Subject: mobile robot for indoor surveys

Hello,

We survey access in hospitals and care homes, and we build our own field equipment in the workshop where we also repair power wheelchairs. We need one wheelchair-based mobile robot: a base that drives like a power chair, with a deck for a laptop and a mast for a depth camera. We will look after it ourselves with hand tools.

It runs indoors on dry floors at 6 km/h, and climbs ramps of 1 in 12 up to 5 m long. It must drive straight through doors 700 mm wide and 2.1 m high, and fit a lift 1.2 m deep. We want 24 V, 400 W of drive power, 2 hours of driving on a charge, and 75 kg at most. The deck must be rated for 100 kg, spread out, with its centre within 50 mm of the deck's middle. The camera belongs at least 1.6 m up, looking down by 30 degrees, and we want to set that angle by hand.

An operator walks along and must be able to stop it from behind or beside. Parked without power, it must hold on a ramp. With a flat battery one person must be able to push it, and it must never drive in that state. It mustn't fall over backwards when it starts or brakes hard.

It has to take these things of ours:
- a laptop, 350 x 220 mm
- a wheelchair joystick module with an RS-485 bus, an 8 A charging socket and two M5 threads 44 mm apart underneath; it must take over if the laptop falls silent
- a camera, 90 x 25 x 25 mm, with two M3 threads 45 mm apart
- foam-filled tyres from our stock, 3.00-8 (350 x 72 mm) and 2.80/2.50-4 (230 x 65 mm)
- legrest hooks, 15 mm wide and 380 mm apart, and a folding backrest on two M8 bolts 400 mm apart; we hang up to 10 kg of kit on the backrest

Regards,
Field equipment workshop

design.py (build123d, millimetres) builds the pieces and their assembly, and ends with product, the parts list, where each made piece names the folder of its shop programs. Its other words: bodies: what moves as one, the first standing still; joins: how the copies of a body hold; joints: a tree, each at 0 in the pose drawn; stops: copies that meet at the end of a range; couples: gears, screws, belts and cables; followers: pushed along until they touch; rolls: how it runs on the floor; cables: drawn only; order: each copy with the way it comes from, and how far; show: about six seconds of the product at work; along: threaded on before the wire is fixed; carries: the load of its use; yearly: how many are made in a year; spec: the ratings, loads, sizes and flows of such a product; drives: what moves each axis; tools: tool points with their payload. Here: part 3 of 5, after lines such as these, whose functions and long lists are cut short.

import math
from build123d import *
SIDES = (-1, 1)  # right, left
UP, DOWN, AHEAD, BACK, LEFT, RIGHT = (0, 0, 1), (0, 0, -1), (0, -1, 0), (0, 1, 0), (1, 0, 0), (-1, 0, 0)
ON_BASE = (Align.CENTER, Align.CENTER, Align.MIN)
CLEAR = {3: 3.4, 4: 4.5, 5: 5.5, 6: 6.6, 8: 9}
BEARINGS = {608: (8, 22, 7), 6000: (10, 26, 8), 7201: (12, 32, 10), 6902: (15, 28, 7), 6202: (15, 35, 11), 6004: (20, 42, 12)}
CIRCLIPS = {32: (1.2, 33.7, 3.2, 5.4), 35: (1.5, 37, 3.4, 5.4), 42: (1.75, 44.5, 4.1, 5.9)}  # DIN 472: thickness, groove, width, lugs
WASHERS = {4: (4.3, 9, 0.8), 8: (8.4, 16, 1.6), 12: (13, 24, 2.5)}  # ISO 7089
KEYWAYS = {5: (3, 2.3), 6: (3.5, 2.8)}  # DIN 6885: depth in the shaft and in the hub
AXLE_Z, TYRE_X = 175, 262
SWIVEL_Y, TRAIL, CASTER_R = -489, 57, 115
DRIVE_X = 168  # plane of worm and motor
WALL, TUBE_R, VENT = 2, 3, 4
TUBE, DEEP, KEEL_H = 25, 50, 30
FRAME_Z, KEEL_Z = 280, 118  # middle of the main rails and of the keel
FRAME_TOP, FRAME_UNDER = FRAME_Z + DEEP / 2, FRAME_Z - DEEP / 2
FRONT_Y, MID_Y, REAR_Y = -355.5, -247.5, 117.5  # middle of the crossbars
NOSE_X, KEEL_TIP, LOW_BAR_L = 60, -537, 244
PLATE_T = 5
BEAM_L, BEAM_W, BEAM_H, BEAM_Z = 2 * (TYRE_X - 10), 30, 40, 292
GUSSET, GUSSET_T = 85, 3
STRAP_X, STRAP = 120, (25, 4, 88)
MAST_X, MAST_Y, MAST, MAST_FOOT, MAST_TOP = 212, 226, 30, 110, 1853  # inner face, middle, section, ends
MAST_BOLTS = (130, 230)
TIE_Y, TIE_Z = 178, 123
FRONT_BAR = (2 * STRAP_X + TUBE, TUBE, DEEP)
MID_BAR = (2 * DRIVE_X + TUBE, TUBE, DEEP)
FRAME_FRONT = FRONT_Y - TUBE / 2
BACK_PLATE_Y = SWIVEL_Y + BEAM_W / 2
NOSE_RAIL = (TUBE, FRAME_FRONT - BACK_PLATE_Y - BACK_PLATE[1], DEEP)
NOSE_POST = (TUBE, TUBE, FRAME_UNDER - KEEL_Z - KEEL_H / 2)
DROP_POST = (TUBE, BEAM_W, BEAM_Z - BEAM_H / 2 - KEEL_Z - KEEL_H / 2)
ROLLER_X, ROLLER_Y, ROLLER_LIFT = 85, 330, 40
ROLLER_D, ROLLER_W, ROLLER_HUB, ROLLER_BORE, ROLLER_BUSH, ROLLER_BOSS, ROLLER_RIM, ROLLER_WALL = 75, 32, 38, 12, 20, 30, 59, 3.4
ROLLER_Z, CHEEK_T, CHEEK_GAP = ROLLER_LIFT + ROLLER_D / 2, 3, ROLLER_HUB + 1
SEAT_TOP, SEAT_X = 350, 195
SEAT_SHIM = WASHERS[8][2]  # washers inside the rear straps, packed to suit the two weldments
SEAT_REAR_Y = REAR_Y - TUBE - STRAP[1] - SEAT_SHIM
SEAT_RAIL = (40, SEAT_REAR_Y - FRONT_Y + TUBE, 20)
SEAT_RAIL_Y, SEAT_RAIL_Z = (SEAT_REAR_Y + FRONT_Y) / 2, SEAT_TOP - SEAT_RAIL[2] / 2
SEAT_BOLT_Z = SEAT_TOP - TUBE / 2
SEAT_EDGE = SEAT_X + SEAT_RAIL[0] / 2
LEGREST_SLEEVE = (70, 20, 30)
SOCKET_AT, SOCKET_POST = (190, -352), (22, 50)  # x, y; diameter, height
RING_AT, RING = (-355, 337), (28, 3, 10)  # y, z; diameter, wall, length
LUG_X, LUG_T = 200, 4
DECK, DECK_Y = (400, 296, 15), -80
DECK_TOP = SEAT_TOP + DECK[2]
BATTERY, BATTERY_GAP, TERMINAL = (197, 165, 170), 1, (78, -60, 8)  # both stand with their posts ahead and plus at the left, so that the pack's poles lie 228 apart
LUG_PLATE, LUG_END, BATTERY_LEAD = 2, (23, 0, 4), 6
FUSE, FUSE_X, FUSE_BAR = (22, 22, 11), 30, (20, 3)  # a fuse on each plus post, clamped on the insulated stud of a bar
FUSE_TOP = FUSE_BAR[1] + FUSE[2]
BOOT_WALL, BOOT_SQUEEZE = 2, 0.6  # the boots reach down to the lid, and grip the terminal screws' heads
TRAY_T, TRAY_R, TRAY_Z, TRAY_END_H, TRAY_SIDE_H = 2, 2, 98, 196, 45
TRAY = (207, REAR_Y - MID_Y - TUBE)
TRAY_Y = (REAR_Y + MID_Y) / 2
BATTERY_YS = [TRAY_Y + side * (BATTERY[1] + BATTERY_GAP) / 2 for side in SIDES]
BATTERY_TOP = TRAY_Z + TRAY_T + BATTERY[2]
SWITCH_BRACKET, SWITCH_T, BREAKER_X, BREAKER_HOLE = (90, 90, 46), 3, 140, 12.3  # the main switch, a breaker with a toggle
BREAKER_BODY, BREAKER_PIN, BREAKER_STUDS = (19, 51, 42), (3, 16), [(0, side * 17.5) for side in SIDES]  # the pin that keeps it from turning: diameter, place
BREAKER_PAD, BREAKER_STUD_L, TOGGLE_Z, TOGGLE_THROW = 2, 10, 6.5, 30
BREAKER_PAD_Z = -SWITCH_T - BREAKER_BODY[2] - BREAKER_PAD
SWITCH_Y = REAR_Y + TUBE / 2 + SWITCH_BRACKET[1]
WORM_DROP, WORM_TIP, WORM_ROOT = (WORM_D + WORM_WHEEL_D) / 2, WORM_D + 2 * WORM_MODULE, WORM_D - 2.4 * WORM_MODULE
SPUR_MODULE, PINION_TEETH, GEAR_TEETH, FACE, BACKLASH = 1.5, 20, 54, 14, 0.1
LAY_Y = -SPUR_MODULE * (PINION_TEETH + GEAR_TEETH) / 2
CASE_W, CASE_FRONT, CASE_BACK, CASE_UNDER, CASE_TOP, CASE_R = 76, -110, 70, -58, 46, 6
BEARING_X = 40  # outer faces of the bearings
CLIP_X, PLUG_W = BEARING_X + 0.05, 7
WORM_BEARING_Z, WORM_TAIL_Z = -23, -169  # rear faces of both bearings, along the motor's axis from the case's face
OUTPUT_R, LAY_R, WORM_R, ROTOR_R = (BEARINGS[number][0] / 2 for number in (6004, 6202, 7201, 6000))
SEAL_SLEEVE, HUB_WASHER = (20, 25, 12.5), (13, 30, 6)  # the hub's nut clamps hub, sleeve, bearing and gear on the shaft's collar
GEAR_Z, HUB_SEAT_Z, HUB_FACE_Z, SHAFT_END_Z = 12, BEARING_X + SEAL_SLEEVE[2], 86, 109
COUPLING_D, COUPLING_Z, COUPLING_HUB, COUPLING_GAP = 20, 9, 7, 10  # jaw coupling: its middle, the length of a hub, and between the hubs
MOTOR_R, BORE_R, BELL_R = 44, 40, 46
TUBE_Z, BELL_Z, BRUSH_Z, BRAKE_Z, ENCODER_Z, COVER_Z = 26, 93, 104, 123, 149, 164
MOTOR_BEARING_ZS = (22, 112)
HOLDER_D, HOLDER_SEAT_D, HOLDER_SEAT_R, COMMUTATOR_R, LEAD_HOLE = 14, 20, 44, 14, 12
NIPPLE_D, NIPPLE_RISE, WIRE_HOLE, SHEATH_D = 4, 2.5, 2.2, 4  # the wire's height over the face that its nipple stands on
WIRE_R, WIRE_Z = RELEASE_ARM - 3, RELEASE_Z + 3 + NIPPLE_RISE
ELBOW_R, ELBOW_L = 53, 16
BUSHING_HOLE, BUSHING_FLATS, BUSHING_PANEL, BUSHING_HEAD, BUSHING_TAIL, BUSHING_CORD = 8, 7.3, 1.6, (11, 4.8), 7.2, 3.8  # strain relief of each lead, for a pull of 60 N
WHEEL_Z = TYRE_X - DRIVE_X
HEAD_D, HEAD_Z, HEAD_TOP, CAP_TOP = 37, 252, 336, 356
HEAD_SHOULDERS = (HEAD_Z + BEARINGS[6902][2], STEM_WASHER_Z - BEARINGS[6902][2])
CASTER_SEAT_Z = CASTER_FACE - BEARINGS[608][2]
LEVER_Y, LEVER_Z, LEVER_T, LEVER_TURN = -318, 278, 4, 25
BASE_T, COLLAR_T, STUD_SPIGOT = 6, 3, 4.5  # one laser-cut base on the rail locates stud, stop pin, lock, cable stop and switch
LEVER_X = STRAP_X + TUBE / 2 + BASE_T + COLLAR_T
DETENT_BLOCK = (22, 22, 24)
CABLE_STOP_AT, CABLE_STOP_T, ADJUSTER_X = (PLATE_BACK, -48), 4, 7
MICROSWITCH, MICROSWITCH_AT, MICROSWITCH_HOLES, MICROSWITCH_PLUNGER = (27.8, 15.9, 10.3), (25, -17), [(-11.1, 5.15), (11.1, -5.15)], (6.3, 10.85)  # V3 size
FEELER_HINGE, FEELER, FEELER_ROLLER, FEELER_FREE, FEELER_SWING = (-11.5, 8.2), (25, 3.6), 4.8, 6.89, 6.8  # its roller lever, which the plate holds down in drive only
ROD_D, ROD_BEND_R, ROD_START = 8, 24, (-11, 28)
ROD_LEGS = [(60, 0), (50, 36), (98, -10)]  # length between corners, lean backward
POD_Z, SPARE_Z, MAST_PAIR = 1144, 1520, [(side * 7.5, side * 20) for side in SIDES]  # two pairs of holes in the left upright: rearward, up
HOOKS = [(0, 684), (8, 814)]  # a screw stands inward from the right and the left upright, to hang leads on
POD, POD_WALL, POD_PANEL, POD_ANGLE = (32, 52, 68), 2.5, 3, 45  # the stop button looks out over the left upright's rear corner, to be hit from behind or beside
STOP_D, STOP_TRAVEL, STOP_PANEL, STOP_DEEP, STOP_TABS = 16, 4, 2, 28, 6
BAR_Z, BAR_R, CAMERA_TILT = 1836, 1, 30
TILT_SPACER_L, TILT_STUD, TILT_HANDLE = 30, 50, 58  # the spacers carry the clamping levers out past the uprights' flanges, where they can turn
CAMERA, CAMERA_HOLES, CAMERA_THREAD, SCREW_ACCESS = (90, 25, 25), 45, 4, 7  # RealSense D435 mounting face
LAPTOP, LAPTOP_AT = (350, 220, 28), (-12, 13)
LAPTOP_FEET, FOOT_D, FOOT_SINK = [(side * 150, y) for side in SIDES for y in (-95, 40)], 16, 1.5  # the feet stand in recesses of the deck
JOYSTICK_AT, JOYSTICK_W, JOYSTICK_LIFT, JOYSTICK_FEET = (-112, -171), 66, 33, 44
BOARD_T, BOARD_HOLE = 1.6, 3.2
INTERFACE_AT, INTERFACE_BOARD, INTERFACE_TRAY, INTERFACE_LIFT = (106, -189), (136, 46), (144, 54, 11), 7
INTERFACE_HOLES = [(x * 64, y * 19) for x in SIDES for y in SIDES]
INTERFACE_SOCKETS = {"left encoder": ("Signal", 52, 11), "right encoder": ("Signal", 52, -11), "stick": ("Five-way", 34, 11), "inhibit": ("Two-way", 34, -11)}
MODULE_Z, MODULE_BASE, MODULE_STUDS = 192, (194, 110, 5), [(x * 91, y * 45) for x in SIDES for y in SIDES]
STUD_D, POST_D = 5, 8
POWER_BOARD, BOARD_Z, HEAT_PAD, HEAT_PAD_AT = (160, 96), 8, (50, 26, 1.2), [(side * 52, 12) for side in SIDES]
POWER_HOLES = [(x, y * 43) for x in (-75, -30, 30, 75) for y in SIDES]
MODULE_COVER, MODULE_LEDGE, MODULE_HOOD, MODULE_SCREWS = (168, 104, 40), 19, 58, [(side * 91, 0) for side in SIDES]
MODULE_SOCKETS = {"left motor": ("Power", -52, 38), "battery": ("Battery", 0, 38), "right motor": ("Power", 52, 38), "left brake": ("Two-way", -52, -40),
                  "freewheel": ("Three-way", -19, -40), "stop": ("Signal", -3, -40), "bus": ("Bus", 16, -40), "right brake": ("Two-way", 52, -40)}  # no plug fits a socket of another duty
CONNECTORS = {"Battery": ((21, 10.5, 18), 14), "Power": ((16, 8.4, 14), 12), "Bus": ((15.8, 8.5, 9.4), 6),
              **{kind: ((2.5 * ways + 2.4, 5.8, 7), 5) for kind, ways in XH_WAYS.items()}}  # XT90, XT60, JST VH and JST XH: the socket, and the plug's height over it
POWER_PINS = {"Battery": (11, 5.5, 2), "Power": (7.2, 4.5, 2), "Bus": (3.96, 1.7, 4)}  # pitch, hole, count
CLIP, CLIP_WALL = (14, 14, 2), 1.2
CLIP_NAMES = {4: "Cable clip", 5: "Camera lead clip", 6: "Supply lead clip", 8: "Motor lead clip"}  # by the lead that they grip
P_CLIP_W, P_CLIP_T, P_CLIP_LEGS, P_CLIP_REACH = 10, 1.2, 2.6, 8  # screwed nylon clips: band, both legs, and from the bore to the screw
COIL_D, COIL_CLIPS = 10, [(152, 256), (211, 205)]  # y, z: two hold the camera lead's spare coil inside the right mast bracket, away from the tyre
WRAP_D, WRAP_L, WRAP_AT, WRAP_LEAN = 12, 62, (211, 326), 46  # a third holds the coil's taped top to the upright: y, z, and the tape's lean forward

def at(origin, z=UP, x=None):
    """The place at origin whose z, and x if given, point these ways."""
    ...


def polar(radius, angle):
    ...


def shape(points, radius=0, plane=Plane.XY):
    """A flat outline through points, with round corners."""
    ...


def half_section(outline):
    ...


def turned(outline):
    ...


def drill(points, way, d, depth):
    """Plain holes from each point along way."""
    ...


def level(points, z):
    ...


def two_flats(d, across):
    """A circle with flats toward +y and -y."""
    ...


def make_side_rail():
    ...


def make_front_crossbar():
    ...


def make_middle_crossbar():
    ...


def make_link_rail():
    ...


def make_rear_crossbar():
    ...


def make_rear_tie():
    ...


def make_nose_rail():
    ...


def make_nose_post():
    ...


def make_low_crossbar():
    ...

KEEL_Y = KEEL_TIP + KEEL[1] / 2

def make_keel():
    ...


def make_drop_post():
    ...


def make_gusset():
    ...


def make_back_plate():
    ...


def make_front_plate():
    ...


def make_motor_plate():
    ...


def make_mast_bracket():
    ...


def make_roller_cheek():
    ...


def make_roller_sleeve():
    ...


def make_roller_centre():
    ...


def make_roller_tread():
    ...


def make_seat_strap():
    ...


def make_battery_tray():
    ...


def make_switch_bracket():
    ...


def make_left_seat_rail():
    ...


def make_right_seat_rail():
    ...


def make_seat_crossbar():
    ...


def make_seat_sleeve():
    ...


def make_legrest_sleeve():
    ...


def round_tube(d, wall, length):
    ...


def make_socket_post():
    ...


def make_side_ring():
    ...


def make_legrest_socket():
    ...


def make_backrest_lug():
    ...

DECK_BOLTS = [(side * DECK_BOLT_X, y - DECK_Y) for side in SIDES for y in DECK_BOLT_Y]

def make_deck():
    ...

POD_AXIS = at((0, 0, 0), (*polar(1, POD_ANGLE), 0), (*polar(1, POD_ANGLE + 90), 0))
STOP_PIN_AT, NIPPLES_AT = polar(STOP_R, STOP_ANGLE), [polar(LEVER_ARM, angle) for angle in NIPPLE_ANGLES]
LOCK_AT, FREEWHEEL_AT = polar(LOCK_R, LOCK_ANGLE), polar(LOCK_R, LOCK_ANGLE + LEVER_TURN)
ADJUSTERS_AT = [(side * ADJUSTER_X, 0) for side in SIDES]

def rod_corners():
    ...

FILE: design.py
def make_microswitch_body():
    length, height, thickness = MICROSWITCH
    with BuildPart() as body:
        Box(*MICROSWITCH, align=ON_BASE)
        fillet(body.edges().filter_by(Axis.Z), 1)
        with Locations(*[(*FEELER_HINGE, z) for z in (1.2, thickness - 1.2)]):
            Box(3, 2, 2.4)  # ears for the lever's pin
        drill([(*FEELER_HINGE, 1)], UP, 1.6, thickness - 2)
        drill(level(MICROSWITCH_HOLES, 0), UP, 3.1, thickness)
        drill([(MICROSWITCH_PLUNGER[0], height / 2, thickness / 2)], AHEAD, 4, 6)
        with Locations((-9, -height / 2 - 4, thickness / 2)):
            Box(0.5, 8, 4.8)  # common
        with Locations(*[(length / 2 + 4, y, thickness / 2) for y in (4.5, -1.5)]):
            Box(8, 0.5, 4.8)  # normally closed, normally open
    return body.part


def make_microswitch_lever():
    reach, rise = FEELER
    with BuildPart() as lever:
        with Locations(Pos(*FEELER_HINGE, MICROSWITCH[2] / 2) * Rot(0, 0, FEELER_FREE)):
            Cylinder(0.7, MICROSWITCH[2] - 2.2)
            with Locations((reach / 2, 0.65)):
                Box(reach, 0.5, 4.4)
            with Locations(*[(reach, (rise + 0.4) / 2, side * 1.95) for side in SIDES]):
                Box(3, rise - 0.4, 0.5)
            with Locations((reach, rise)):
                Cylinder(FEELER_ROLLER / 2, 3.2)
                Cylinder(0.8, 5)
        with Locations(at((*MICROSWITCH_PLUNGER, MICROSWITCH[2] / 2), AHEAD)):
            Cylinder(1.5, 4, align=ON_BASE)
    return lever.part


def make_knob():
    with BuildPart() as knob:
        with BuildSketch(Plane.XZ):
            with BuildLine():
                Polyline((0, 22), (0, 0), (6, 0), (7, 4), (12.5, 14))
                ThreePointArc((12.5, 14), (12.7, 17), (10.5, 19.5))
                RadiusArc((10.5, 19.5), (0, 22), -23.3)
            make_face()
        revolve(axis=Axis.Z)
        drill([(0, 0, 0)], UP, ROD_D, 11)
    return knob.part


# ---------------------------------------------------------------- electrics

def module_outline():
    with BuildSketch() as outline:
        RectangleRounded(*MODULE_BASE[:2], 6)
    return outline.sketch


def module_posts():
    with BuildSketch() as posts:
        with Locations(*POWER_HOLES):
            Circle(POST_D / 2)
    return posts.sketch


def module_pads():
    with BuildSketch() as pads:
        with Locations(*HEAT_PAD_AT):
            RectangleRounded(*HEAT_PAD[:2], 3)
    return pads.sketch


def make_module_base():
    with BuildPart() as base:
        extrude(module_outline(), MODULE_BASE[2])
        extrude(module_posts(), BOARD_Z)
        extrude(module_pads(), BOARD_Z - HEAT_PAD[2])
        drill(level(POWER_HOLES, 0), UP, 3, BOARD_Z)
        drill(level(MODULE_SCREWS, 0), UP, 4, MODULE_BASE[2])
        drill(level(MODULE_STUDS, 0), UP, CLEAR[5], MODULE_BASE[2])
    return base.part


def board(size, holes, power_pins=()):
    with BuildPart() as bare:
        with BuildSketch():
            Rectangle(*size)
        extrude(amount=BOARD_T)
        drill(level(holes, 0), UP, BOARD_HOLE, BOARD_T)
        for x, y, d in power_pins:
            drill([(x, y, 0)], UP, d, BOARD_T)
    return bare.part


def make_power_board():
    rows = [(x, y, *POWER_PINS[kind]) for kind, x, y in MODULE_SOCKETS.values() if kind in POWER_PINS]
    return board(POWER_BOARD, POWER_HOLES, [(x + pitch * (k - (count - 1) / 2), y, hole) for x, y, pitch, hole, count in rows for k in range(count)])


def make_interface_board():
    return board(INTERFACE_BOARD, INTERFACE_HOLES)


def make_module_cover():
    length, width, height = MODULE_COVER
    floor = MODULE_BASE[2]
    with BuildPart() as cover:
        for wall, mode in ((0, Mode.ADD), (2, Mode.SUBTRACT)):
            for wide, top in ((width, MODULE_LEDGE), (MODULE_HOOD, height)):
                with BuildSketch(Plane.XY.offset(floor)):
                    RectangleRounded(length - 2 * wall, wide - 2 * wall, 5 - wall)
                extrude(amount=top - floor - wall, mode=mode)
        with BuildSketch(Plane.XY.offset(floor)):
            with Locations(*MODULE_SCREWS):
                RectangleRounded(12, 16, 3)
            with Locations(*[(side * (length / 2 + 1), 0) for side in SIDES]):
                Rectangle(5, 16)
        extrude(amount=4)
        drill(level(MODULE_SCREWS, floor), UP, CLEAR[4], 4)
        for kind, x, y in MODULE_SOCKETS.values():
            wide, deep, _ = CONNECTORS[kind][0]
            with Locations((x, y, MODULE_LEDGE)):
                Box(wide + 2, deep + 2, 6, mode=Mode.SUBTRACT)
        with Locations((0, 0, height)):
            with GridLocations(10, 0, 13, 1):
                Box(2.5, 36, 6, mode=Mode.SUBTRACT)  # vents
    return cover.part


def make_interface_tray():
    with BuildPart() as tray:
        for wall, mode in ((0, Mode.ADD), (2.5, Mode.SUBTRACT)):
            with BuildSketch(Plane.XY.offset(wall)):
                RectangleRounded(INTERFACE_TRAY[0] - 2 * wall, INTERFACE_TRAY[1] - 2 * wall, 4 - wall)
            extrude(amount=INTERFACE_TRAY[2] - wall, mode=mode)
        with Locations(*INTERFACE_HOLES):
            Cylinder(3.5, INTERFACE_LIFT, align=ON_BASE)
        with Locations((-INTERFACE_TRAY[0] / 2, 0, 2.5)):
            Box(6, 22, INTERFACE_TRAY[2], align=ON_BASE, mode=Mode.SUBTRACT)  # lets the USB plug in
        drill(level(INTERFACE_HOLES, 0), UP, CLEAR[3], INTERFACE_LIFT)
    return tray.part


def socket_shell(kind):
    size, _ = CONNECTORS[kind]
    with BuildPart() as socket:
        Box(*size, align=ON_BASE)
        with Locations((0, 0, 2)):
            Box(size[0] - 1.6, size[1] - 1.6, size[2], align=ON_BASE, mode=Mode.SUBTRACT)
        with Locations((0, size[1] / 2 - 0.8, 0)):
            Box(1.6, 1.6, size[2], align=ON_BASE)  # key
    return socket.part


def plug_body(kind):
    size, grip = CONNECTORS[kind]
    with BuildPart() as plug:
        with Locations((0, 0, 2)):
            Box(size[0] - 1.54, size[1] - 1.54, size[2] - 2, align=ON_BASE)
        with Locations((0, size[1] / 2 - 0.8, 0)):
            Box(1.8, 1.8, size[2], align=ON_BASE, mode=Mode.SUBTRACT)
        with Locations((0, 0, size[2])):
            Box(size[0], size[1], grip, align=ON_BASE)
    return plug.part


def make_battery():
    with BuildPart() as battery:
        Box(*BATTERY, align=ON_BASE)
        fillet(battery.edges().filter_by(Axis.Z), 5)
        with Locations(*[(side * TERMINAL[0], TERMINAL[1], BATTERY[2]) for side in SIDES]):
            Cylinder(8, TERMINAL[2], align=ON_BASE)
        drill([(side * TERMINAL[0], TERMINAL[1], BATTERY[2] + TERMINAL[2]) for side in SIDES], DOWN, 6, 12)
    return battery.part


def cable_lug(stud):
    with BuildPart() as lug:
        with BuildSketch():
            with Locations((6, 0)):
                SlotOverall(25, 13)
            Circle(stud / 2 + 0.2, mode=Mode.SUBTRACT)
        extrude(amount=LUG_PLATE)
        with Locations(at(LUG_END, RIGHT)):
            Cylinder(LUG_END[2], 12, align=ON_BASE)
    return lug.part


def make_fuse_holder():
    width, thickness = FUSE_BAR
    with BuildPart() as holder:
        with BuildSketch():
            with Locations((FUSE_X / 2, 0)):
                SlotCenterToCenter(FUSE_X, width)
            Circle(CLEAR[6] / 2, mode=Mode.SUBTRACT)
        extrude(amount=thickness)
        with Locations((FUSE_X, 0, 0)):  # the stud, moulded into its insulator
            add(turned([(0, -5), (9, -5, 1), (9, 0), (4, 0), (4, FUSE_TOP - 1), (3, FUSE_TOP - 1), (3, FUSE_TOP + 11, 0.5), (0, FUSE_TOP + 11)]))
    return holder.part


def make_fuse():
    with BuildPart() as fuse:
        Box(*FUSE, align=ON_BASE)
        fillet(fuse.edges().filter_by(Axis.Z), 2)
        Hole(4.1)
    return fuse.part


def terminal_boot(width, rooms, post, head, seat, lug):
    """A hood about the top of a post this high. Its rooms are (from, to, roof) along x; it grips a head that stands at the height seat, and the lead leaves by the lug's."""
    with BuildPart() as boot:
        for wall, mode in ((BOOT_WALL, Mode.ADD), (0, Mode.SUBTRACT)):
            for start, stop, roof in rooms:
                with BuildSketch(Plane.XY.offset(-post)):
                    with Locations(((start + stop) / 2, 0)):
                        RectangleRounded(stop - start + 2 * wall, width + 2 * wall, 3 + wall)
                extrude(amount=post + roof + wall, mode=mode)
        with Locations((0, 0, seat + 1)):
            add(ring(head - BOOT_SQUEEZE, head + BOOT_WALL, rooms[0][2] - seat - 1))
        drill([(rooms[-1][1] - 1, 0, lug + LUG_END[2])], LEFT, BATTERY_LEAD, 2 * BOOT_WALL)
    return boot.part


def make_minus_boot():
    return terminal_boot(18, [(-9, LUG_END[0] + 2, 8.5)], TERMINAL[2], HEADS[6][0], LUG_PLATE, 0)


def make_plus_boot():
    end = FUSE_X + LUG_END[0] + 2
    with BuildPart() as boot:
        add(terminal_boot(FUSE[1] + 2, [(-12, end, 9.5), (FUSE_X - FUSE[0] / 2 - 1, end, FUSE_TOP + 12)], TERMINAL[2], HEADS[6][0], FUSE_BAR[1], FUSE_TOP))
        with Locations((end, 0, -TERMINAL[2])):
            Box(20, 40, 2, align=ON_BASE, mode=Mode.SUBTRACT)  # bridges the battery's strap
    return boot.part


def make_breaker_boot():
    return terminal_boot(15, [(-8, LUG_END[0] + 2, BREAKER_STUD_L + 0.5)], BREAKER_PAD, NUTS[5][0] / math.cos(math.radians(30)), LUG_PLATE, 0)


def make_battery_strap():
    half, top = TRAY[0] / 2, BATTERY_TOP - TRAY_Z
    with BuildPart() as strap:
        for out, mode in ((1.5, Mode.ADD), (0, Mode.SUBTRACT)):
            loop = [(half + out, -out), (half + out, TRAY_SIDE_H), (BATTERY[0] / 2 + out, top + out)]
            extrude(shape(loop + [(-x, z) for x, z in loop[::-1]], plane=Plane.XZ), 12.5, both=True, mode=mode)
        with Locations((0, 0, top + 1.5)):
            Box(40, 30, 7, align=ON_BASE)  # cam buckle
    return strap.part


def make_stop_body():
    return turned([(0, -9.5), (STOP_D / 2, -9.5, 0.5), (STOP_D / 2, 0), (10, 0), (10, 5, 1), (6.7, 5), (6.7, 0), (0, 0)])


def make_stop_head():
    with BuildPart() as head:
        revolve(half_section([(0, STOP_TRAVEL), (6.55, STOP_TRAVEL), (6.55, 13), (15, 13, 1.5), (15, 27), (0, 27)]), Axis.Z)
        fillet(head.edges().group_by(Axis.Z)[-1].filter_by(GeomType.CIRCLE), 7)
    return head.part


def make_stop_nut():
    with BuildPart() as piece:
        with Locations((0, 0, -STOP_PANEL - 2)):
            Cylinder(10, 4)
            with PolarLocations(10, 12):
                Cylinder(1, 4, mode=Mode.SUBTRACT)
        Hole(STOP_D / 2)
    return piece.part


def make_stop_contacts():
    with BuildPart() as contacts:
        with Locations((0, 0, -STOP_DEEP)):
            Box(20, 20, STOP_DEEP - 9.5, align=ON_BASE)
        fillet(contacts.edges().filter_by(Axis.Z), 2)
        with Locations((0, 0, -STOP_DEEP - STOP_TABS / 2)):
            with GridLocations(8.8, 13.3, 2, 2):
                Box(2.8, 0.5, STOP_TABS)  # solder tabs
    return contacts.part


def make_breaker():
    """z runs out of the panel and y down."""
    with BuildPart() as breaker:
        with Locations((0, 0, -SWITCH_T)):
            Box(*BREAKER_BODY, align=(Align.CENTER, Align.CENTER, Align.MAX))
        fillet(breaker.edges().filter_by(Axis.Z), 1.5)
        revolve(half_section([(0, -SWITCH_T), (6, -SWITCH_T), (6, 9, 0.5), (4.05, 9), (4.05, 2), (0, 2)]), Axis.Z)
        with Locations((0, BREAKER_PIN[1], -SWITCH_T)):
            Cylinder(BREAKER_PIN[0] / 2, SWITCH_T - 0.5, align=ON_BASE)
        with Locations(*level(BREAKER_STUDS, BREAKER_PAD_Z)):
            add(turned([(0, -BREAKER_STUD_L), (2.5, -BREAKER_STUD_L, 0.5), (2.5, 0), (5.5, 0), (5.5, BREAKER_PAD), (0, BREAKER_PAD)]))
    return breaker.part


def make_breaker_toggle():
    """About its pivot."""
    with BuildPart() as toggle:
        Sphere(4)
        revolve(half_section([(0, 0), (1.8, 0), (2.4, 14, 0.8), (0, 14)]), Axis.Z)
    return toggle.part


def make_laptop():
    width, depth, height = LAPTOP
    with BuildPart() as laptop:
        extrude(shape([(-depth / 2, 2), (20, 2), (depth / 2, 11), (depth / 2, height - 8), (-depth / 2, height - 8)], plane=Plane.YZ), width / 2, both=True)
        with Locations((0, 0, height - 8)):
            Box(width - 3, depth - 3, 1, align=ON_BASE)
        with Locations((0, 0, height - 7)):
            Box(width, depth, 7, align=ON_BASE)  # lid
        fillet(laptop.edges().filter_by(Axis.Z), 4)
        chamfer(laptop.faces().sort_by(Axis.Z)[-1].outer_wire().edges(), 1.5)
        with BuildSketch(Plane.YZ):
            with Locations((-depth / 2 - 6, 10)):
                RectangleRounded(26, 16, 4)
        extrude(amount=width / 2 - 2, both=True)  # battery behind the hinge
        with Locations(*LAPTOP_FEET):
            Cylinder(FOOT_D / 2, 6, align=ON_BASE)
        with Locations((-width / 2, -42, 13), (width / 2, -80, 13)):
            Box(20, 12, 4.5, mode=Mode.SUBTRACT)  # USB-A
    return laptop.part


def make_usb_plug():
    with BuildPart() as plug:
        Box(12, 4.56, 10, align=(Align.CENTER, Align.CENTER, Align.MAX))
        with BuildSketch():
            RectangleRounded(16, 8, 2.5)
        extrude(amount=22)
        Cylinder(3.5, 30, align=ON_BASE)
    return plug.part


JOYSTICK_TOP, STICK_Y, KEYPAD_SLOPE, JOYSTICK_END = 62, 14, 30, -32
KEYPAD = at((0, 44, JOYSTICK_TOP), (0, -math.sin(math.radians(KEYPAD_SLOPE)), math.cos(math.radians(KEYPAD_SLOPE))), LEFT)
JOYSTICK_LEADS = [(-6, 16), (-8, 46)]  # x, z of the round socket and the bus cable


def joystick_plan(inset):
    half = JOYSTICK_W / 2 - inset
    with BuildSketch() as plan:
        with BuildLine():
            Polyline((-half, 50), (-half, JOYSTICK_END + inset), (half, JOYSTICK_END + inset), (half, 50))
            Spline((half, 50), (half - 6, 98), (0, 121 - inset), (6 - half, 98), (-half, 50), tangents=((0, 1), (0, -1)))
        make_face()
        fillet(plan.vertices().group_by(Axis.Y)[0], 6)
    return plan.sketch


def make_joystick():
    nose = (124, JOYSTICK_TOP + 80 * math.tan(math.radians(KEYPAD_SLOPE)))
    with BuildPart() as upper:
        with BuildSketch(Plane.YZ):
            with BuildLine():
                Polyline((JOYSTICK_END - 1, 12), (JOYSTICK_END - 1, JOYSTICK_TOP), (44, JOYSTICK_TOP), nose, (nose[0], nose[1] - 12))
                ThreePointArc((nose[0], nose[1] - 12), (44, 43), (JOYSTICK_END - 1, 12))
            make_face()
        extrude(amount=JOYSTICK_W, both=True)
        extrude(joystick_plan(0), 120, dir=UP, mode=Mode.INTERSECT)
        fillet([e for e in upper.edges() if all(v.Z > JOYSTICK_TOP - 0.1 for v in e.vertices()) and len(e.vertices()) == 2 and e.center().Z > JOYSTICK_TOP - 0.1
                and abs(e.center().Y - 44) > 0.1 and e.center().Z > JOYSTICK_TOP + (e.center().Y - 44) * math.tan(math.radians(KEYPAD_SLOPE)) - 0.5], 2.5)
    with BuildPart() as joystick:
        with BuildSketch(Plane.YZ):
            with BuildLine():
                Polyline((22, 0), (JOYSTICK_END, 0), (JOYSTICK_END, 40), (44, 55), (nose[0], nose[1] - 6))
                ThreePointArc((nose[0], nose[1] - 6), (62, 44), (22, 0))
            make_face()
        extrude(amount=JOYSTICK_W, both=True)
        extrude(joystick_plan(2), 120, dir=UP, mode=Mode.INTERSECT)
        add(upper.part)
        with Locations(KEYPAD):
            with Locations((0, 44, 0), (-14, 24, 0), (14, 24, 0), (0, 14, 0)):
                Cylinder(6, 2.4)  # keys
            with Locations((0, 44, 0)):
                with PolarLocations(26, 7, start_angle=45, angular_range=90, endpoint=True):
                    Box(6, 4, 1.6)  # battery gauge
        with Locations((0, STICK_Y, JOYSTICK_TOP)):
            add(turned([(0, 0), (22, 0), (22, 4), (13, 7), (17, 12), (9, 15), (12, 20), (5, 24), (2.5, 26), (2.5, 44, 0.6), (0, 44)]))  # gaiter and stick
        drill([(JOYSTICK_LEADS[0][0], JOYSTICK_END - 1, JOYSTICK_LEADS[0][1])], BACK, 16, 12)
        with Locations(at((JOYSTICK_LEADS[1][0], JOYSTICK_END + 1, JOYSTICK_LEADS[1][1]), AHEAD)):
            Cone(6.5, 4, 18, align=ON_BASE)
        drill([(side * JOYSTICK_FEET / 2, 0, 0) for side in SIDES], UP, 5, 9)
    return joystick.part


def make_round_plug():
    return turned([(0, -11), (8.03, -11), (8.03, 1), (10, 1), (10, 12), (9, 13), (9, 42), (5, 62), (0, 62)])


def camera_face(inset):
    with BuildSketch() as face:
        SlotOverall(CAMERA[0] - 2 * inset, CAMERA[1] - 2 * inset)
    return face.sketch


def make_camera():
    """z runs forward from the mounting face."""
    with BuildPart() as camera:
        extrude(camera_face(0), CAMERA[2])
        fillet(camera.edges().group_by(Axis.Z)[0], 4)
        extrude(Pos(0, 0, CAMERA[2]) * camera_face(1.5), -1.5, mode=Mode.SUBTRACT)
        drill([(side * CAMERA_HOLES / 2, 0, 0) for side in SIDES], UP, 3, CAMERA_THREAD)
        drill([(0, -CAMERA[1] / 2, 12)], BACK, 6.35, 7)  # 1/4-20 tripod thread
        with Locations((-CAMERA[0] / 2, 0, 11)):
            Box(14, 2.6, 8.4, mode=Mode.SUBTRACT)  # USB-C
    return camera.part


def make_camera_window():
    with BuildPart() as window:
        extrude(Pos(0, 0, CAMERA[2]) * camera_face(1.5), -1.5)
        for x, d in ((-32, 7), (-17, 9), (4, 10), (33, 9)):
            drill([(x, 0, CAMERA[2])], DOWN, d, 0.6)  # imagers and projector
    return window.part


def make_camera_plug():
    with BuildPart() as plug:
        Box(8.4, 2.66, 7, align=(Align.CENTER, Align.CENTER, Align.MAX))
        with BuildSketch():
            RectangleRounded(13, 8, 3)
        extrude(amount=24)
    return plug.part


# ---------------------------------------------------------------- standard parts

HEADS = {3: (5.5, 2.5), 4: (7, 3), 5: (8.5, 4), 6: (10, 5), 8: (13, 6)}  # ISO 4762: head, key
NUTS = {4: (7, 3.2, 5), 5: (8, 4.7, 6.2), 6: (10, 5.2, 7), 8: (13, 6.8, 9.2), 12: (18, 10.8, 14.4)}  # across flats, height, with the nylon ring


def hexagon(across, z, height, mode=Mode.ADD):
    with BuildSketch(Plane.XY.offset(z)) as section:
        RegularPolygon(across / 2, 6, major_radius=False)
    extrude(section.sketch, height, mode=mode)

def cap_screw(d, length):
    head, key = HEADS[d]
    with BuildPart() as screw:
        revolve(half_section([(0, -length), (d / 2, -length, min(0.12 * d, 0.6)), (d / 2, 0), (head / 2, 0), (head / 2, d, d / 10), (0, d)]), Axis.Z)
        hexagon(key, 0.45 * d, d, Mode.SUBTRACT)
    return screw.part


def sunk_screw(d, length):
    with BuildPart() as screw:
        revolve(half_section([(0, -length), (d / 2, -length, 0.5), (d / 2, -0.62 * d), (1.12 * d, 0), (0, 0)]), Axis.Z)
        hexagon(3, -2.2, 3, Mode.SUBTRACT)
    return screw.part


def hex_bolt(d, length):
    with BuildPart() as bolt:
        revolve(half_section([(0, -length), (d / 2, -length, 0.6), (d / 2, 0), (0, 0)]), Axis.Z)
        hexagon(NUTS[d][0], 0, {5: 3.5, 8: 5.3}[d])
    return bolt.part


def tapping_screw(length):
    with BuildPart() as screw:
        revolve(half_section([(0, -length), (0.3, -length), (1.45, 2.3 - length), (1.45, 0), (2.75, 0), (2.75, 2.4, 1), (0, 2.4)]), Axis.Z)
        with Locations((0, 0, 2.4)):
            Box(3, 0.7, 2.4, mode=Mode.SUBTRACT)
            Box(0.7, 3, 2.4, mode=Mode.SUBTRACT)
    return screw.part


def nut(d):
    across, height, total = NUTS[d]
    with BuildPart() as piece:
        hexagon(across, 0, height)
        revolve(half_section([(0, 0), (across / 2, 0), (0.58 * across, 0.06 * across), (0.58 * across, height), (0, height)]), Axis.Z, mode=Mode.INTERSECT)
        Cylinder(0.47 * across, total, align=ON_BASE)
        Hole(d / 2)
    return piece.part


def thin_nut(d, height):
    with BuildPart() as piece:
        hexagon(NUTS[d][0], 0, height)
        Hole(d / 2)
    return piece.part


def make_flange_nut():
    with BuildPart() as piece:
        hexagon(NUTS[6][0], 0, 6)
        revolve(half_section([(0, 0), (7.1, 0), (7.1, 1.1), (5, 2), (0, 2)]), Axis.Z)
        Hole(3)
    return piece.part


def spring_pin(d, length):
    """One end lies on z = 0, and the pin runs down."""
    with BuildPart() as pin:
        revolve(half_section([(0.3 * d, -length), (d / 2, -length, 0.1 * d), (d / 2, 0, 0.1 * d), (0.3 * d, 0)]), Axis.Z)
        Box(d, 0.12 * d, length, align=(Align.MIN, Align.CENTER, Align.MAX), mode=Mode.SUBTRACT)
    return pin.part


def ring(bore, outside, height):
    return round_tube(outside, (outside - bore) / 2, height)


def washer(d):
    return ring(*WASHERS[d])


def inner_ring(number):
    bore, outside, width = BEARINGS[number]
    r = bore / 2 + 0.16 * (outside - bore)
    return turned([(bore / 2, 0, 0.4), (r, 0), (r, width), (bore / 2, width, 0.4)])


def outer_ring(number):
    bore, outside, width = BEARINGS[number]
    seal, land = bore / 2 + 0.16 * (outside - bore) + 0.05, outside / 2 - 0.15 * (outside - bore)
    return turned([(seal, 0.3), (land, 0.3), (land, 0), (outside / 2, 0, 0.4), (outside / 2, width, 0.4), (land, width), (land, width - 0.3), (seal, width - 0.3)])


def circlip(bore):
    thickness, groove, width, lug = CIRCLIPS[bore]
    with BuildPart() as clip:
        with BuildSketch():
            Circle(groove / 2)
            with Locations((0, -0.2 * width)):
                Circle(groove / 2 - 0.8 * width, mode=Mode.SUBTRACT)
            with Locations((0, -groove / 2)):
                Rectangle(bore / 2.4, 2 * lug)
            Circle(groove / 2, mode=Mode.INTERSECT)
            Rectangle(bore / 5.5, groove, align=(Align.CENTER, Align.MAX), mode=Mode.SUBTRACT)
        extrude(amount=thickness)
    return clip.part


def lip_seal(shaft, bore):
    """The air side lies on z = 0 and the lip points to +z."""
    r, out = shaft / 2, bore / 2
    return turned([(r + 1.5, 0), (out, 0, 0.6), (out, PLUG_W, 0.6), (out - 1.8, PLUG_W), (out - 1.8, 2), (r + 2.4, 2), (r + 2.4, 6.5), (r + 1.6, 6.5), (r, 5), (r + 1.4, 2)])


def make_seal_sleeve():
    return turned([(OUTPUT_R, BEARING_X, 0.3), (SEAL_SLEEVE[1] / 2, BEARING_X, 0.3), (SEAL_SLEEVE[1] / 2, HUB_SEAT_Z, 0.5), (OUTPUT_R, HUB_SEAT_Z, 0.3)])


def end_plug(bore):
    return turned([(0, 0), (bore / 2, 0, 0.6), (bore / 2, PLUG_W, 0.6), (bore / 2 - 2, PLUG_W), (bore / 2 - 2, 2), (0, 2)])


def parallel_key(key):
    with BuildPart() as piece:
        with BuildSketch():
            SlotOverall(key[1], key[0])
        extrude(amount=key[0])
    return piece.part


def tube_plug(width, height, head, depth, thread=0):
    with BuildPart() as plug:
        with BuildSketch():
            RectangleRounded(width - 2 * WALL + 0.06, height - 2 * WALL + 0.06, 1.5)
        extrude(amount=-depth)
        if head:
            with BuildSketch():
                RectangleRounded(width, height, TUBE_R)
            extrude(amount=head)
            with Locations((0, 0, -depth)):
                Box(width - 8, height - 8, depth, align=ON_BASE, mode=Mode.SUBTRACT)
        if thread:
            Hole(thread / 2)
    return plug.part


def make_cable_elbow():
    """z runs outward from the motor's axis, and the cable leaves along x."""
    with BuildPart() as elbow:
        revolve(half_section([(0, 32), (LEAD_HOLE / 2, 32, 0.5), (LEAD_HOLE / 2, BELL_R), (7.5, BELL_R), (7.5, ELBOW_R + 6.5, 2), (0, ELBOW_R + 6.5)]), Axis.Z)
        with Locations(at((0, 0, ELBOW_R), LEFT)):
            Cylinder(5.5, ELBOW_L, align=ON_BASE)
    return elbow.part


def make_bushing():
    """The head seats on z = 0."""
    r, behind = BUSHING_HOLE / 2, -BUSHING_PANEL - 0.1
    with BuildPart() as bushing:
        revolve(half_section([(0, -BUSHING_TAIL), (r - 0.9, -BUSHING_TAIL), (r + 0.5, behind), (r - 0.1, behind), (r - 0.1, 0), (0, 0)]), Axis.Z)
        Box(4 * r, BUSHING_FLATS - 0.2, 4 * BUSHING_TAIL, mode=Mode.INTERSECT)
        extrude(two_flats(BUSHING_HEAD[0], BUSHING_FLATS + 2.4), BUSHING_HEAD[1], dir=UP)
        fillet(bushing.faces().sort_by(Axis.Z)[-1].edges(), 0.8)
        Hole(BUSHING_CORD / 2)
        Box(4 * r, 0.3, BUSHING_TAIL, align=(Align.CENTER, Align.CENTER, Align.MAX), mode=Mode.SUBTRACT)  # between its halves
    return bushing.part


def cable_clip(d):
    """Sticks on z = 0, and grips a lead of this diameter that runs along x."""
    with BuildPart() as clip:
        Box(*CLIP, align=ON_BASE)
        with BuildSketch(Plane.YZ):
            with Locations((0, CLIP[2] + d / 2)):
                Circle(d / 2 + CLIP_WALL)
                Circle(d / 2 - 0.15, mode=Mode.SUBTRACT)
                Rectangle(0.4 * d, d, align=(Align.CENTER, Align.MIN), mode=Mode.SUBTRACT)
        extrude(amount=3, both=True)
    return clip.part


def p_clip(d):
    """Lies on z = 0 with its screw toward +x, and the bundle runs along y."""
    r, bend_r, screw = (d + P_CLIP_T) / 2, 1 + P_CLIP_T / 2, d / 2 + P_CLIP_REACH
    middle, upper, end = r + P_CLIP_T / 2, P_CLIP_LEGS - P_CLIP_T / 2, screw + P_CLIP_W / 2
    fall = math.degrees(math.asin((middle - upper - bend_r) / (r + bend_r)))
    foot = polar(r + bend_r, fall)[0]
    with BuildPart() as clip:
        with BuildLine(Plane.XZ) as band:
            Line((end, P_CLIP_T / 2), (0, P_CLIP_T / 2))
            CenterArc((0, middle), r, -90, -270 - fall)
            CenterArc((foot, upper + bend_r), bend_r, 180 - fall, 90 + fall)
            Line((foot, upper), (end, upper))
        with BuildSketch(Plane(origin=(end, 0, P_CLIP_T / 2), x_dir=BACK, z_dir=RIGHT)):
            Rectangle(P_CLIP_W, P_CLIP_T)
        sweep(path=band.line)
        drill([(screw, 0, 0)], UP, 4.4, P_CLIP_LEGS)
        fillet(clip.edges().filter_by(Axis.Z).group_by(Axis.X)[-1], 0.4 * P_CLIP_W)
    return clip.part


def tape_wrap(d, length, hole):
    with BuildPart() as wrap:
        Cylinder(d / 2, length)
        fillet(wrap.edges().filter_by(GeomType.CIRCLE), min(d / 6, (d - hole) / 4))
        Hole(hole / 2)
    return wrap.part


def make_tape_strip():
    """Folded round an edge along z."""
    with BuildPart() as strip:
        extrude(shape([(-9, 0), (0, 0), (0, 10), (0.3, 10), (0.3, -0.3), (-9, -0.3)]), 19, both=True)
    return strip.part


def make_usb_coupling():
    with BuildPart() as coupling:
        Box(10, 18, 64)
        fillet(coupling.edges().filter_by(Axis.X), 4)
    return coupling.part


def make_clinch_stud():
    return turned([(0, 0), (STUD_D / 2, 0), (STUD_D / 2, 16, 0.5), (0, 16)])


# ---------------------------------------------------------------- places

CASES = [Pos(side * DRIVE_X, 0, AXLE_Z) for side in SIDES]
AXLES = [at((side * DRIVE_X, 0, AXLE_Z), (side, 0, 0), AHEAD) * Rot(0, 0, -360 / GEAR_TEETH) for side in SIDES]
LAYS = [at((side * DRIVE_X, LAY_Y, AXLE_Z), (side, 0, 0), AHEAD) * Rot(0, 0, 180 / PINION_TEETH) for side in SIDES]
MOTORS = [at((side * DRIVE_X, CASE_FRONT, AXLE_Z - WORM_DROP), AHEAD, (-side, 0, 0)) for side in SIDES]
WHEELS = [axle * Pos(0, 0, WHEEL_Z) for axle in AXLES]
SWIVELS = [Pos(side * TYRE_X, SWIVEL_Y, 0) for side in SIDES]
CASTERS = [at((side * TYRE_X, SWIVEL_Y + TRAIL, CASTER_R), (side, 0, 0), AHEAD) for side in SIDES]
FLIP = Rot(180, 0, 0)
HALVES = (Pos(), FLIP)
COUPLINGS = [motor * Pos(0, 0, COUPLING_Z) for motor in MOTORS]
BRUSHES = [motor * at((0, 0, BRUSH_Z), (0, way, 0), LEFT) for motor in MOTORS for way in SIDES]
ELBOWS = [at((motor * Pos(0, 0, BRUSH_Z)).position, (-side, 0, 0), UP) for side, motor in zip(SIDES, MOTORS)]
STRAPS = [at((side * STRAP_X, y, SEAT_BOLT_Z), way, (-way[1], 0, 0)) for y, way in ((FRAME_FRONT, AHEAD), (SEAT_REAR_Y + TUBE / 2 + SEAT_SHIM, BACK)) for side in SIDES]
SEAT_SLEEVES = [strap * Pos(0, 0, -TUBE - shim) for strap, shim in zip(STRAPS, (0, 0, SEAT_SHIM, SEAT_SHIM))]
MAST_FEET = [at((side * MAST_X, MAST_Y, z), (side, 0, 0)) for side in SIDES for z in MAST_BOLTS]
BAR = Pos(0, MAST_Y, BAR_Z) * Rot(CAMERA_TILT, 0, 0)
BAR_ENDS = [BAR * at((side * MAST_X, 0, 0), (side, 0, 0), BACK) for side in SIDES]
TILT_LEVERS = [at((side * (MAST_X + WALL + WASHERS[8][2] + TILT_SPACER_L), MAST_Y, BAR_Z), (side, 0, 0), DOWN) for side in SIDES]
CAMERA_AT = BAR * at((0, -MAST / 2, 0), AHEAD, LEFT)
LEVER = at((LEVER_X, LEVER_Y, LEVER_Z), LEFT, BACK)
BASE = LEVER * Pos(0, 0, -COLLAR_T - BASE_T)
DETENT = LEVER * Pos(*LOCK_AT, -COLLAR_T - DETENT_BLOCK[2]) * FLIP
WIRE_STOP = LEVER * at((*CABLE_STOP_AT, LEVER_T / 2), LEFT, DOWN)
ADJUSTERS = [WIRE_STOP * Pos(x, y, CABLE_STOP_T) for x, y in ADJUSTERS_AT]
LEVER_NIPPLES = [LEVER * at((*nipple, z), way, BACK) for nipple, z, way in zip(NIPPLES_AT, (LEVER_T, 0), (UP, DOWN))]
BRAKE_NIPPLES = [motor * Pos(WIRE_R, 0, WIRE_Z - NIPPLE_RISE) for motor in MOTORS]
INTERLOCK = LEVER * at((*MICROSWITCH_AT, MICROSWITCH[2] - COLLAR_T), DOWN, AHEAD)
ROLLERS = [at((side * ROLLER_X, ROLLER_Y, ROLLER_Z), (side, 0, 0), AHEAD) for side in SIDES]
UPRIGHTS = [at((side * MAST_X, MAST_Y, MAST_FOOT), UP, (0, -side, 0)) for side in SIDES]
HOOK_SCREWS = [at((side * MAST_X, MAST_Y + y, z), (side, 0, 0), BACK) for side, (y, z) in zip(SIDES, HOOKS)]
POD_AT = Pos(MAST_X + MAST / 2, MAST_Y, POD_Z)
MODULE = at((0, REAR_Y - TUBE / 2, MODULE_Z), BACK, RIGHT)
INTERFACE = Pos(*INTERFACE_AT, DECK_TOP)
JOYSTICK = Pos(*JOYSTICK_AT, DECK_TOP + JOYSTICK_LIFT)
LAPTOP_ON_DECK = Pos(*LAPTOP_AT, DECK_TOP - FOOT_SINK)
DECK_AT = Pos(0, DECK_Y, SEAT_TOP)
STOP_BUTTON = POD_AT * POD_AXIS * Pos(0, 0, POD[2])
BREAKER = at((BREAKER_X, SWITCH_Y, FRAME_Z), BACK, LEFT)
BREAKER_LUGS = [BREAKER * Pos(x, y, BREAKER_PAD_Z) * Rot(0, 0, side * 135) * FLIP for side, (x, y) in zip(SIDES, BREAKER_STUDS)]  # line above, load below
BATTERIES = [Pos(0, y, TRAY_Z + TRAY_T) for y in BATTERY_YS]
MINUS_POSTS, PLUS_POSTS = ([battery * Pos(side * TERMINAL[0], TERMINAL[1], BATTERY[2] + TERMINAL[2]) * Rot(0, 0, turn) for battery, turn in zip(BATTERIES, turns)]
                           for side, turns in zip(SIDES, ((90, 0), (90, 90))))
FUSED_LUGS = [post * Pos(FUSE_X, 0, FUSE_TOP) for post in PLUS_POSTS]
USB_COUPLING = Pos(-MAST_X - WALL - 5, MAST_Y, 1075)
CLIPS = {d: [] for d in CLIP_NAMES}  # what each sticks on, and where


def clip(d, holder, *place):
    """Adds a cable clip, and gives the place of the lead in it."""
    CLIPS[d].append((holder, at(*place)))
    return at(*place) * Pos(0, 0, CLIP[2] + d / 2)


def channel_clip(d, side, z):
    return clip(d, f"{'Left' if side > 0 else 'Right'} mast upright-1", (side * (MAST_X + MAST - CLIP[0] / 2 - 1), MAST_Y + MAST / 2 - WALL, z), AHEAD, DOWN)


PLUS_CLIP, MINUS_CLIP, BUS_CLIP = (clip(6, "Rear crossbar-1", (x, REAR_Y, FRAME_TOP), UP, BACK) for x in (82, -45, -20))
MOTOR_CLIPS = [clip(8, "Rear crossbar-1", (side * 112, REAR_Y, FRAME_UNDER), DOWN, BACK) for side in SIDES]
BRAKE_CLIPS = [[clip(4, f"Gear case-{n}", (side * (DRIVE_X - CASE_W / 2), y, AXLE_Z + 36), (-side, 0, 0), BACK) for y in (-95, 48)] for n, side in enumerate(SIDES, 1)]
CAMERA_CLIPS = [channel_clip(4, -1, z) for z in (1700, 1280)]
EXTENSION_CLIPS = [channel_clip(5, -1, z) for z in (860, 440, 155)]
STOP_CLIPS = [channel_clip(4, 1, z) for z in (1060, 720, 380, 155)]
FOOT_CLIP = clip(5, "Mast bracket-1", (PLATE_T - MAST_X, COIL_CLIPS[1][0], 150), LEFT, UP)
RAIL_CLIP = clip(5, "Right seat rail-1", (CLIP[0] / 2 - SEAT_EDGE, 24, SEAT_TOP), UP, AHEAD)
TIE_CLIP = clip(4, "Rear tie-1", (150, TIE_Y, TIE_Z + TUBE / 2), UP, RIGHT)
INTERLOCK_CLIPS = [clip(4, "Side rail-2", (DRIVE_X - TUBE / 2, y, FRAME_Z - 10), RIGHT, BACK) for y in (-170, 60)]
SHEATH_CLIP = clip(SHEATH_D, "Battery tray-1", (0, MID_Y + TUBE / 2, LEVER_Z + CABLE_STOP_AT[1]), AHEAD, RIGHT)
BUS_EDGE_CLIP, CHARGING_CLIP, DECK_CLIP = (clip(d, "Deck-1", (x, DECK_Y - DECK[1] / 2, SEAT_TOP + DECK[2] / 2), AHEAD, way) for d, x, way in ((6, -78, DOWN), (8, 90, UP), (4, 116, UP)))
BUS_LOOP_CLIP = clip(6, "Seat crossbar-1", (-85, FRONT_Y + TUBE / 2, SEAT_BOLT_Z), BACK, RIGHT)
ENCODER_CLIPS = [[clip(4, "Middle crossbar-1", (-70, MID_Y - TUBE / 2, FRAME_Z - 5), AHEAD, UP), *[clip(4, "Middle crossbar-1", (x, MID_Y, FRAME_TOP), UP, LEFT) for x in (-20, 75)], DECK_CLIP],
                 [clip(4, "Left seat rail-1", (SEAT_EDGE - SEAT_RAIL[0], -306, SEAT_RAIL_Z), RIGHT, UP), clip(4, "Deck-1", (190, -219, DECK_TOP), UP, BACK)]]
COIL_HOLDERS = [at((PLATE_T - MAST_X, y, z), LEFT, AHEAD) for y, z in COIL_CLIPS]
WRAP_HOLDER = at((-MAST_X, *WRAP_AT), LEFT, (0, *polar(1, WRAP_LEAN)))
P_CLIP_SCREWS = [holder * Pos(d / 2 + P_CLIP_REACH, 0, P_CLIP_LEGS) for holder, d in zip([*COIL_HOLDERS, WRAP_HOLDER], (COIL_D, COIL_D, WRAP_D))]
LOOP_WRAP = WRAP_HOLDER * at((0, (WRAP_L - P_CLIP_W) / 2 - 1, P_CLIP_T + WRAP_D / 2), BACK, UP)
SPLICES = [((-114, -298, 411), (0.25, -1, -0.2)), ((-48, -322, 340), (-1, -0.45, 0))]  # place and way of the taped splices
PLUGS = {duty: (kind, on * Pos(x, y, lift + BOARD_T)) for on, lift, sockets in ((MODULE, BOARD_Z, MODULE_SOCKETS), (INTERFACE, INTERFACE_LIFT, INTERFACE_SOCKETS))
         for duty, (kind, x, y) in sockets.items()}
BEARING_PLACES = {
    "Output bearing": (6004, [axle * half * Pos(0, 0, BEARING_X - BEARINGS[6004][2]) for axle in AXLES for half in HALVES]),
    "Layshaft bearing": (6202, [lay * half * Pos(0, 0, BEARING_X - BEARINGS[6202][2]) for lay in LAYS for half in HALVES]),
    "Worm bearing": (7201, [motor * Pos(0, 0, WORM_BEARING_Z) for motor in MOTORS]),
    "Worm tail bearing": (7201, [motor * Pos(0, 0, WORM_TAIL_Z) for motor in MOTORS]),
    "Motor bearing": (6000, [motor * Pos(0, 0, z) for motor in MOTORS for z in MOTOR_BEARING_ZS]),
    "Swivel bearing": (6902, [swivel * Pos(0, 0, z) for swivel in SWIVELS for z in (HEAD_Z, HEAD_SHOULDERS[1])]),
    "Caster bearing": (608, [caster * half * Pos(0, 0, CASTER_SEAT_Z) for caster in CASTERS for half in HALVES]),
}


def copies(piece, places, shift=Pos()):
    return [place * shift * piece for place in places]


def pattern(piece, places, points, z):
    return [place * Pos(x, y, z) * piece for place in places for x, y in points]


def pair(piece, x, y, z):
    return [Pos(side * x, y, z) * piece for side in SIDES]


def rings(make, name):
    number, places = BEARING_PLACES[name]
    return copies(make(number), places)


def connectors(make, kind):
    return copies(make(kind), [place for other, place in PLUGS.values() if other == kind])


def clips(d):
    return copies(cable_clip(d), [place for _, place in CLIPS[d]])


def key_in(key, radius):
    return at((radius - KEYWAYS[key[0]][0], 0, key[2]), LEFT, UP)


if __name__ == "__main__":
    rod_end, rod_lean = rod_corners()[-1], math.radians(ROD_LEGS[-1][1])
    assembly = Compound(children=[
        # main frame
        *copies(make_side_rail(), [Pos(side * DRIVE_X, (MID_Y + REAR_Y) / 2, FRAME_Z) * Rot(0, 0, 90 - side * 90) for side in SIDES]),  # Side rail
        *pair(make_link_rail(), STRAP_X, (FRONT_Y + MID_Y) / 2, FRAME_Z),  # Link rail
        Pos(0, FRONT_Y, FRAME_Z) * make_front_crossbar(),  # Front crossbar-1
        Pos(0, MID_Y, FRAME_Z) * make_middle_crossbar(),  # Middle crossbar-1
        Pos(0, REAR_Y, FRAME_Z) * make_rear_crossbar(),  # Rear crossbar-1
        Pos(0, TIE_Y, TIE_Z) * make_rear_tie(),  # Rear tie-1
        *copies(make_nose_rail(), [Pos(side * NOSE_X, FRAME_FRONT - NOSE_RAIL[1] / 2, FRAME_Z) * Rot(0, 0, 90 - side * 90) for side in SIDES]),  # Nose rail
        *pair(make_nose_post(), NOSE_X, FRONT_Y, FRAME_UNDER - NOSE_POST[2] / 2),  # Nose post
        *copies(make_gusset(), [at((side * (NOSE_X + 7) - GUSSET_T / 2, FRAME_FRONT, FRAME_UNDER), LEFT, AHEAD) for side in SIDES]),  # Gusset
        Pos(0, FRONT_Y, KEEL_Z) * make_low_crossbar(),  # Low crossbar-1
        Pos(0, KEEL_Y, KEEL_Z) * make_keel(),  # Keel-1
        Pos(0, SWIVEL_Y, KEEL_Z + (KEEL_H + DROP_POST[2]) / 2) * make_drop_post(),  # Drop post-1
        at((0, BACK_PLATE_Y, BEAM_Z), BACK, RIGHT) * make_back_plate(),  # Back plate-1
        at((0, SWIVEL_Y - BEAM_W / 2, BEAM_Z), AHEAD, LEFT) * make_front_plate(),  # Front plate-1
        *pair(make_motor_plate(), DRIVE_X, 0, FRAME_UNDER - PLATE_T),  # Motor plate
        *copies(make_mast_bracket(), [at((side * (MAST_X - PLATE_T / 2) - PLATE_T / 2, 0, 0), LEFT, BACK) for side in SIDES]),  # Mast bracket
        *copies(make_seat_strap(), STRAPS),  # Seat strap
        Pos(0, TRAY_Y, TRAY_Z) * make_battery_tray(),  # Battery tray-1
        at((BREAKER_X, SWITCH_Y, FRAME_Z), AHEAD, LEFT) * make_switch_bracket(),  # Switch bracket-1
        *copies(tube_plug(TUBE, DEEP, 4, 12), [at((side * bar[0] / 2, y, FRAME_Z), (side, 0, 0), BACK) for side in SIDES for bar, y in ((FRONT_BAR, FRONT_Y), (MID_BAR, MID_Y))]),  # Tube plug
        *copies(tube_plug(TUBE, KEEL_H, 3, 12), [at((side * LOW_BAR_L / 2, FRONT_Y, KEEL_Z), (side, 0, 0), BACK) for side in SIDES]),  # Low bar plug
        # anti-tip rollers
        *copies(make_roller_cheek(), [at((side * ROLLER_X + way * (CHEEK_GAP + CHEEK_T) / 2 - CHEEK_T / 2, 0, 0), LEFT, BACK) for side in SIDES for way in SIDES]),  # Roller cheek
        *copies(make_roller_sleeve(), ROLLERS),  # Roller sleeve
        *copies(ring(ROLLER_BORE, ROLLER_BUSH, ROLLER_HUB), ROLLERS, Pos(0, 0, -ROLLER_HUB / 2)),  # Anti-tip wheel bush
        *copies(make_roller_centre(), ROLLERS, Pos(0, 0, -ROLLER_HUB / 2)),  # Anti-tip wheel centre
        *copies(make_roller_tread(), ROLLERS, Pos(0, 0, -ROLLER_HUB / 2)),  # Anti-tip wheel tread
        *copies(hex_bolt(8, 60), ROLLERS, Pos(0, 0, CHEEK_GAP / 2 + CHEEK_T)),  # Roller bolt
        *copies(nut(8), ROLLERS, FLIP * Pos(0, 0, CHEEK_GAP / 2 + CHEEK_T)),  # Roller nut
        # seat frame and deck
        Pos(-SEAT_X, SEAT_RAIL_Y, SEAT_RAIL_Z) * make_right_seat_rail(),  # Right seat rail-1
        Pos(SEAT_X, SEAT_RAIL_Y, SEAT_RAIL_Z) * make_left_seat_rail(),  # Left seat rail-1
        *copies(tube_plug(SEAT_RAIL[0], SEAT_RAIL[2], 2, 12), [at((side * SEAT_X, SEAT_RAIL_Y + SEAT_RAIL[1] / 2, SEAT_RAIL_Z), BACK, LEFT) for side in SIDES]),  # Rail plug
        *copies(make_seat_crossbar(), [Pos(0, y, SEAT_BOLT_Z) for y in (FRONT_Y, SEAT_REAR_Y)]),  # Seat crossbar
        *pair(make_legrest_sleeve(), SEAT_EDGE - LEGREST_SLEEVE[0] / 2, FRAME_FRONT - LEGREST_SLEEVE[1] / 2, SEAT_TOP - LEGREST_SLEEVE[2] / 2),  # Legrest sleeve
        *copies(make_side_ring(), [at((side * SEAT_EDGE, *RING_AT), (side, 0, 0)) for side in SIDES]),  # Side ring
        *pair(make_socket_post(), *SOCKET_AT, SEAT_TOP),  # Socket post
        *pair(make_legrest_socket(), *SOCKET_AT, SEAT_TOP + SOCKET_POST[1]),  # Legrest socket
        *copies(make_backrest_lug(), [at((side * LUG_X - LUG_T / 2, 0, SEAT_TOP), LEFT, BACK) for side in SIDES]),  # Backrest lug
        *copies(make_seat_sleeve(), SEAT_SLEEVES),  # Seat sleeve
        *copies(washer(8), STRAPS[2:], FLIP),  # Seat shim
        *copies(hex_bolt(8, 40), STRAPS, Pos(0, 0, STRAP[1])),  # Seat bolt
        *copies(nut(8), SEAT_SLEEVES, FLIP),  # Seat nut
        DECK_AT * make_deck(),  # Deck-1
        *pattern(sunk_screw(5, 25), [DECK_AT], DECK_BOLTS, DECK[2] - 0.1),  # Deck screw
        *copies(nut(5), [DECK_AT * Pos(x, y, -WALL) for x, y in DECK_BOLTS], FLIP),  # Deck nut
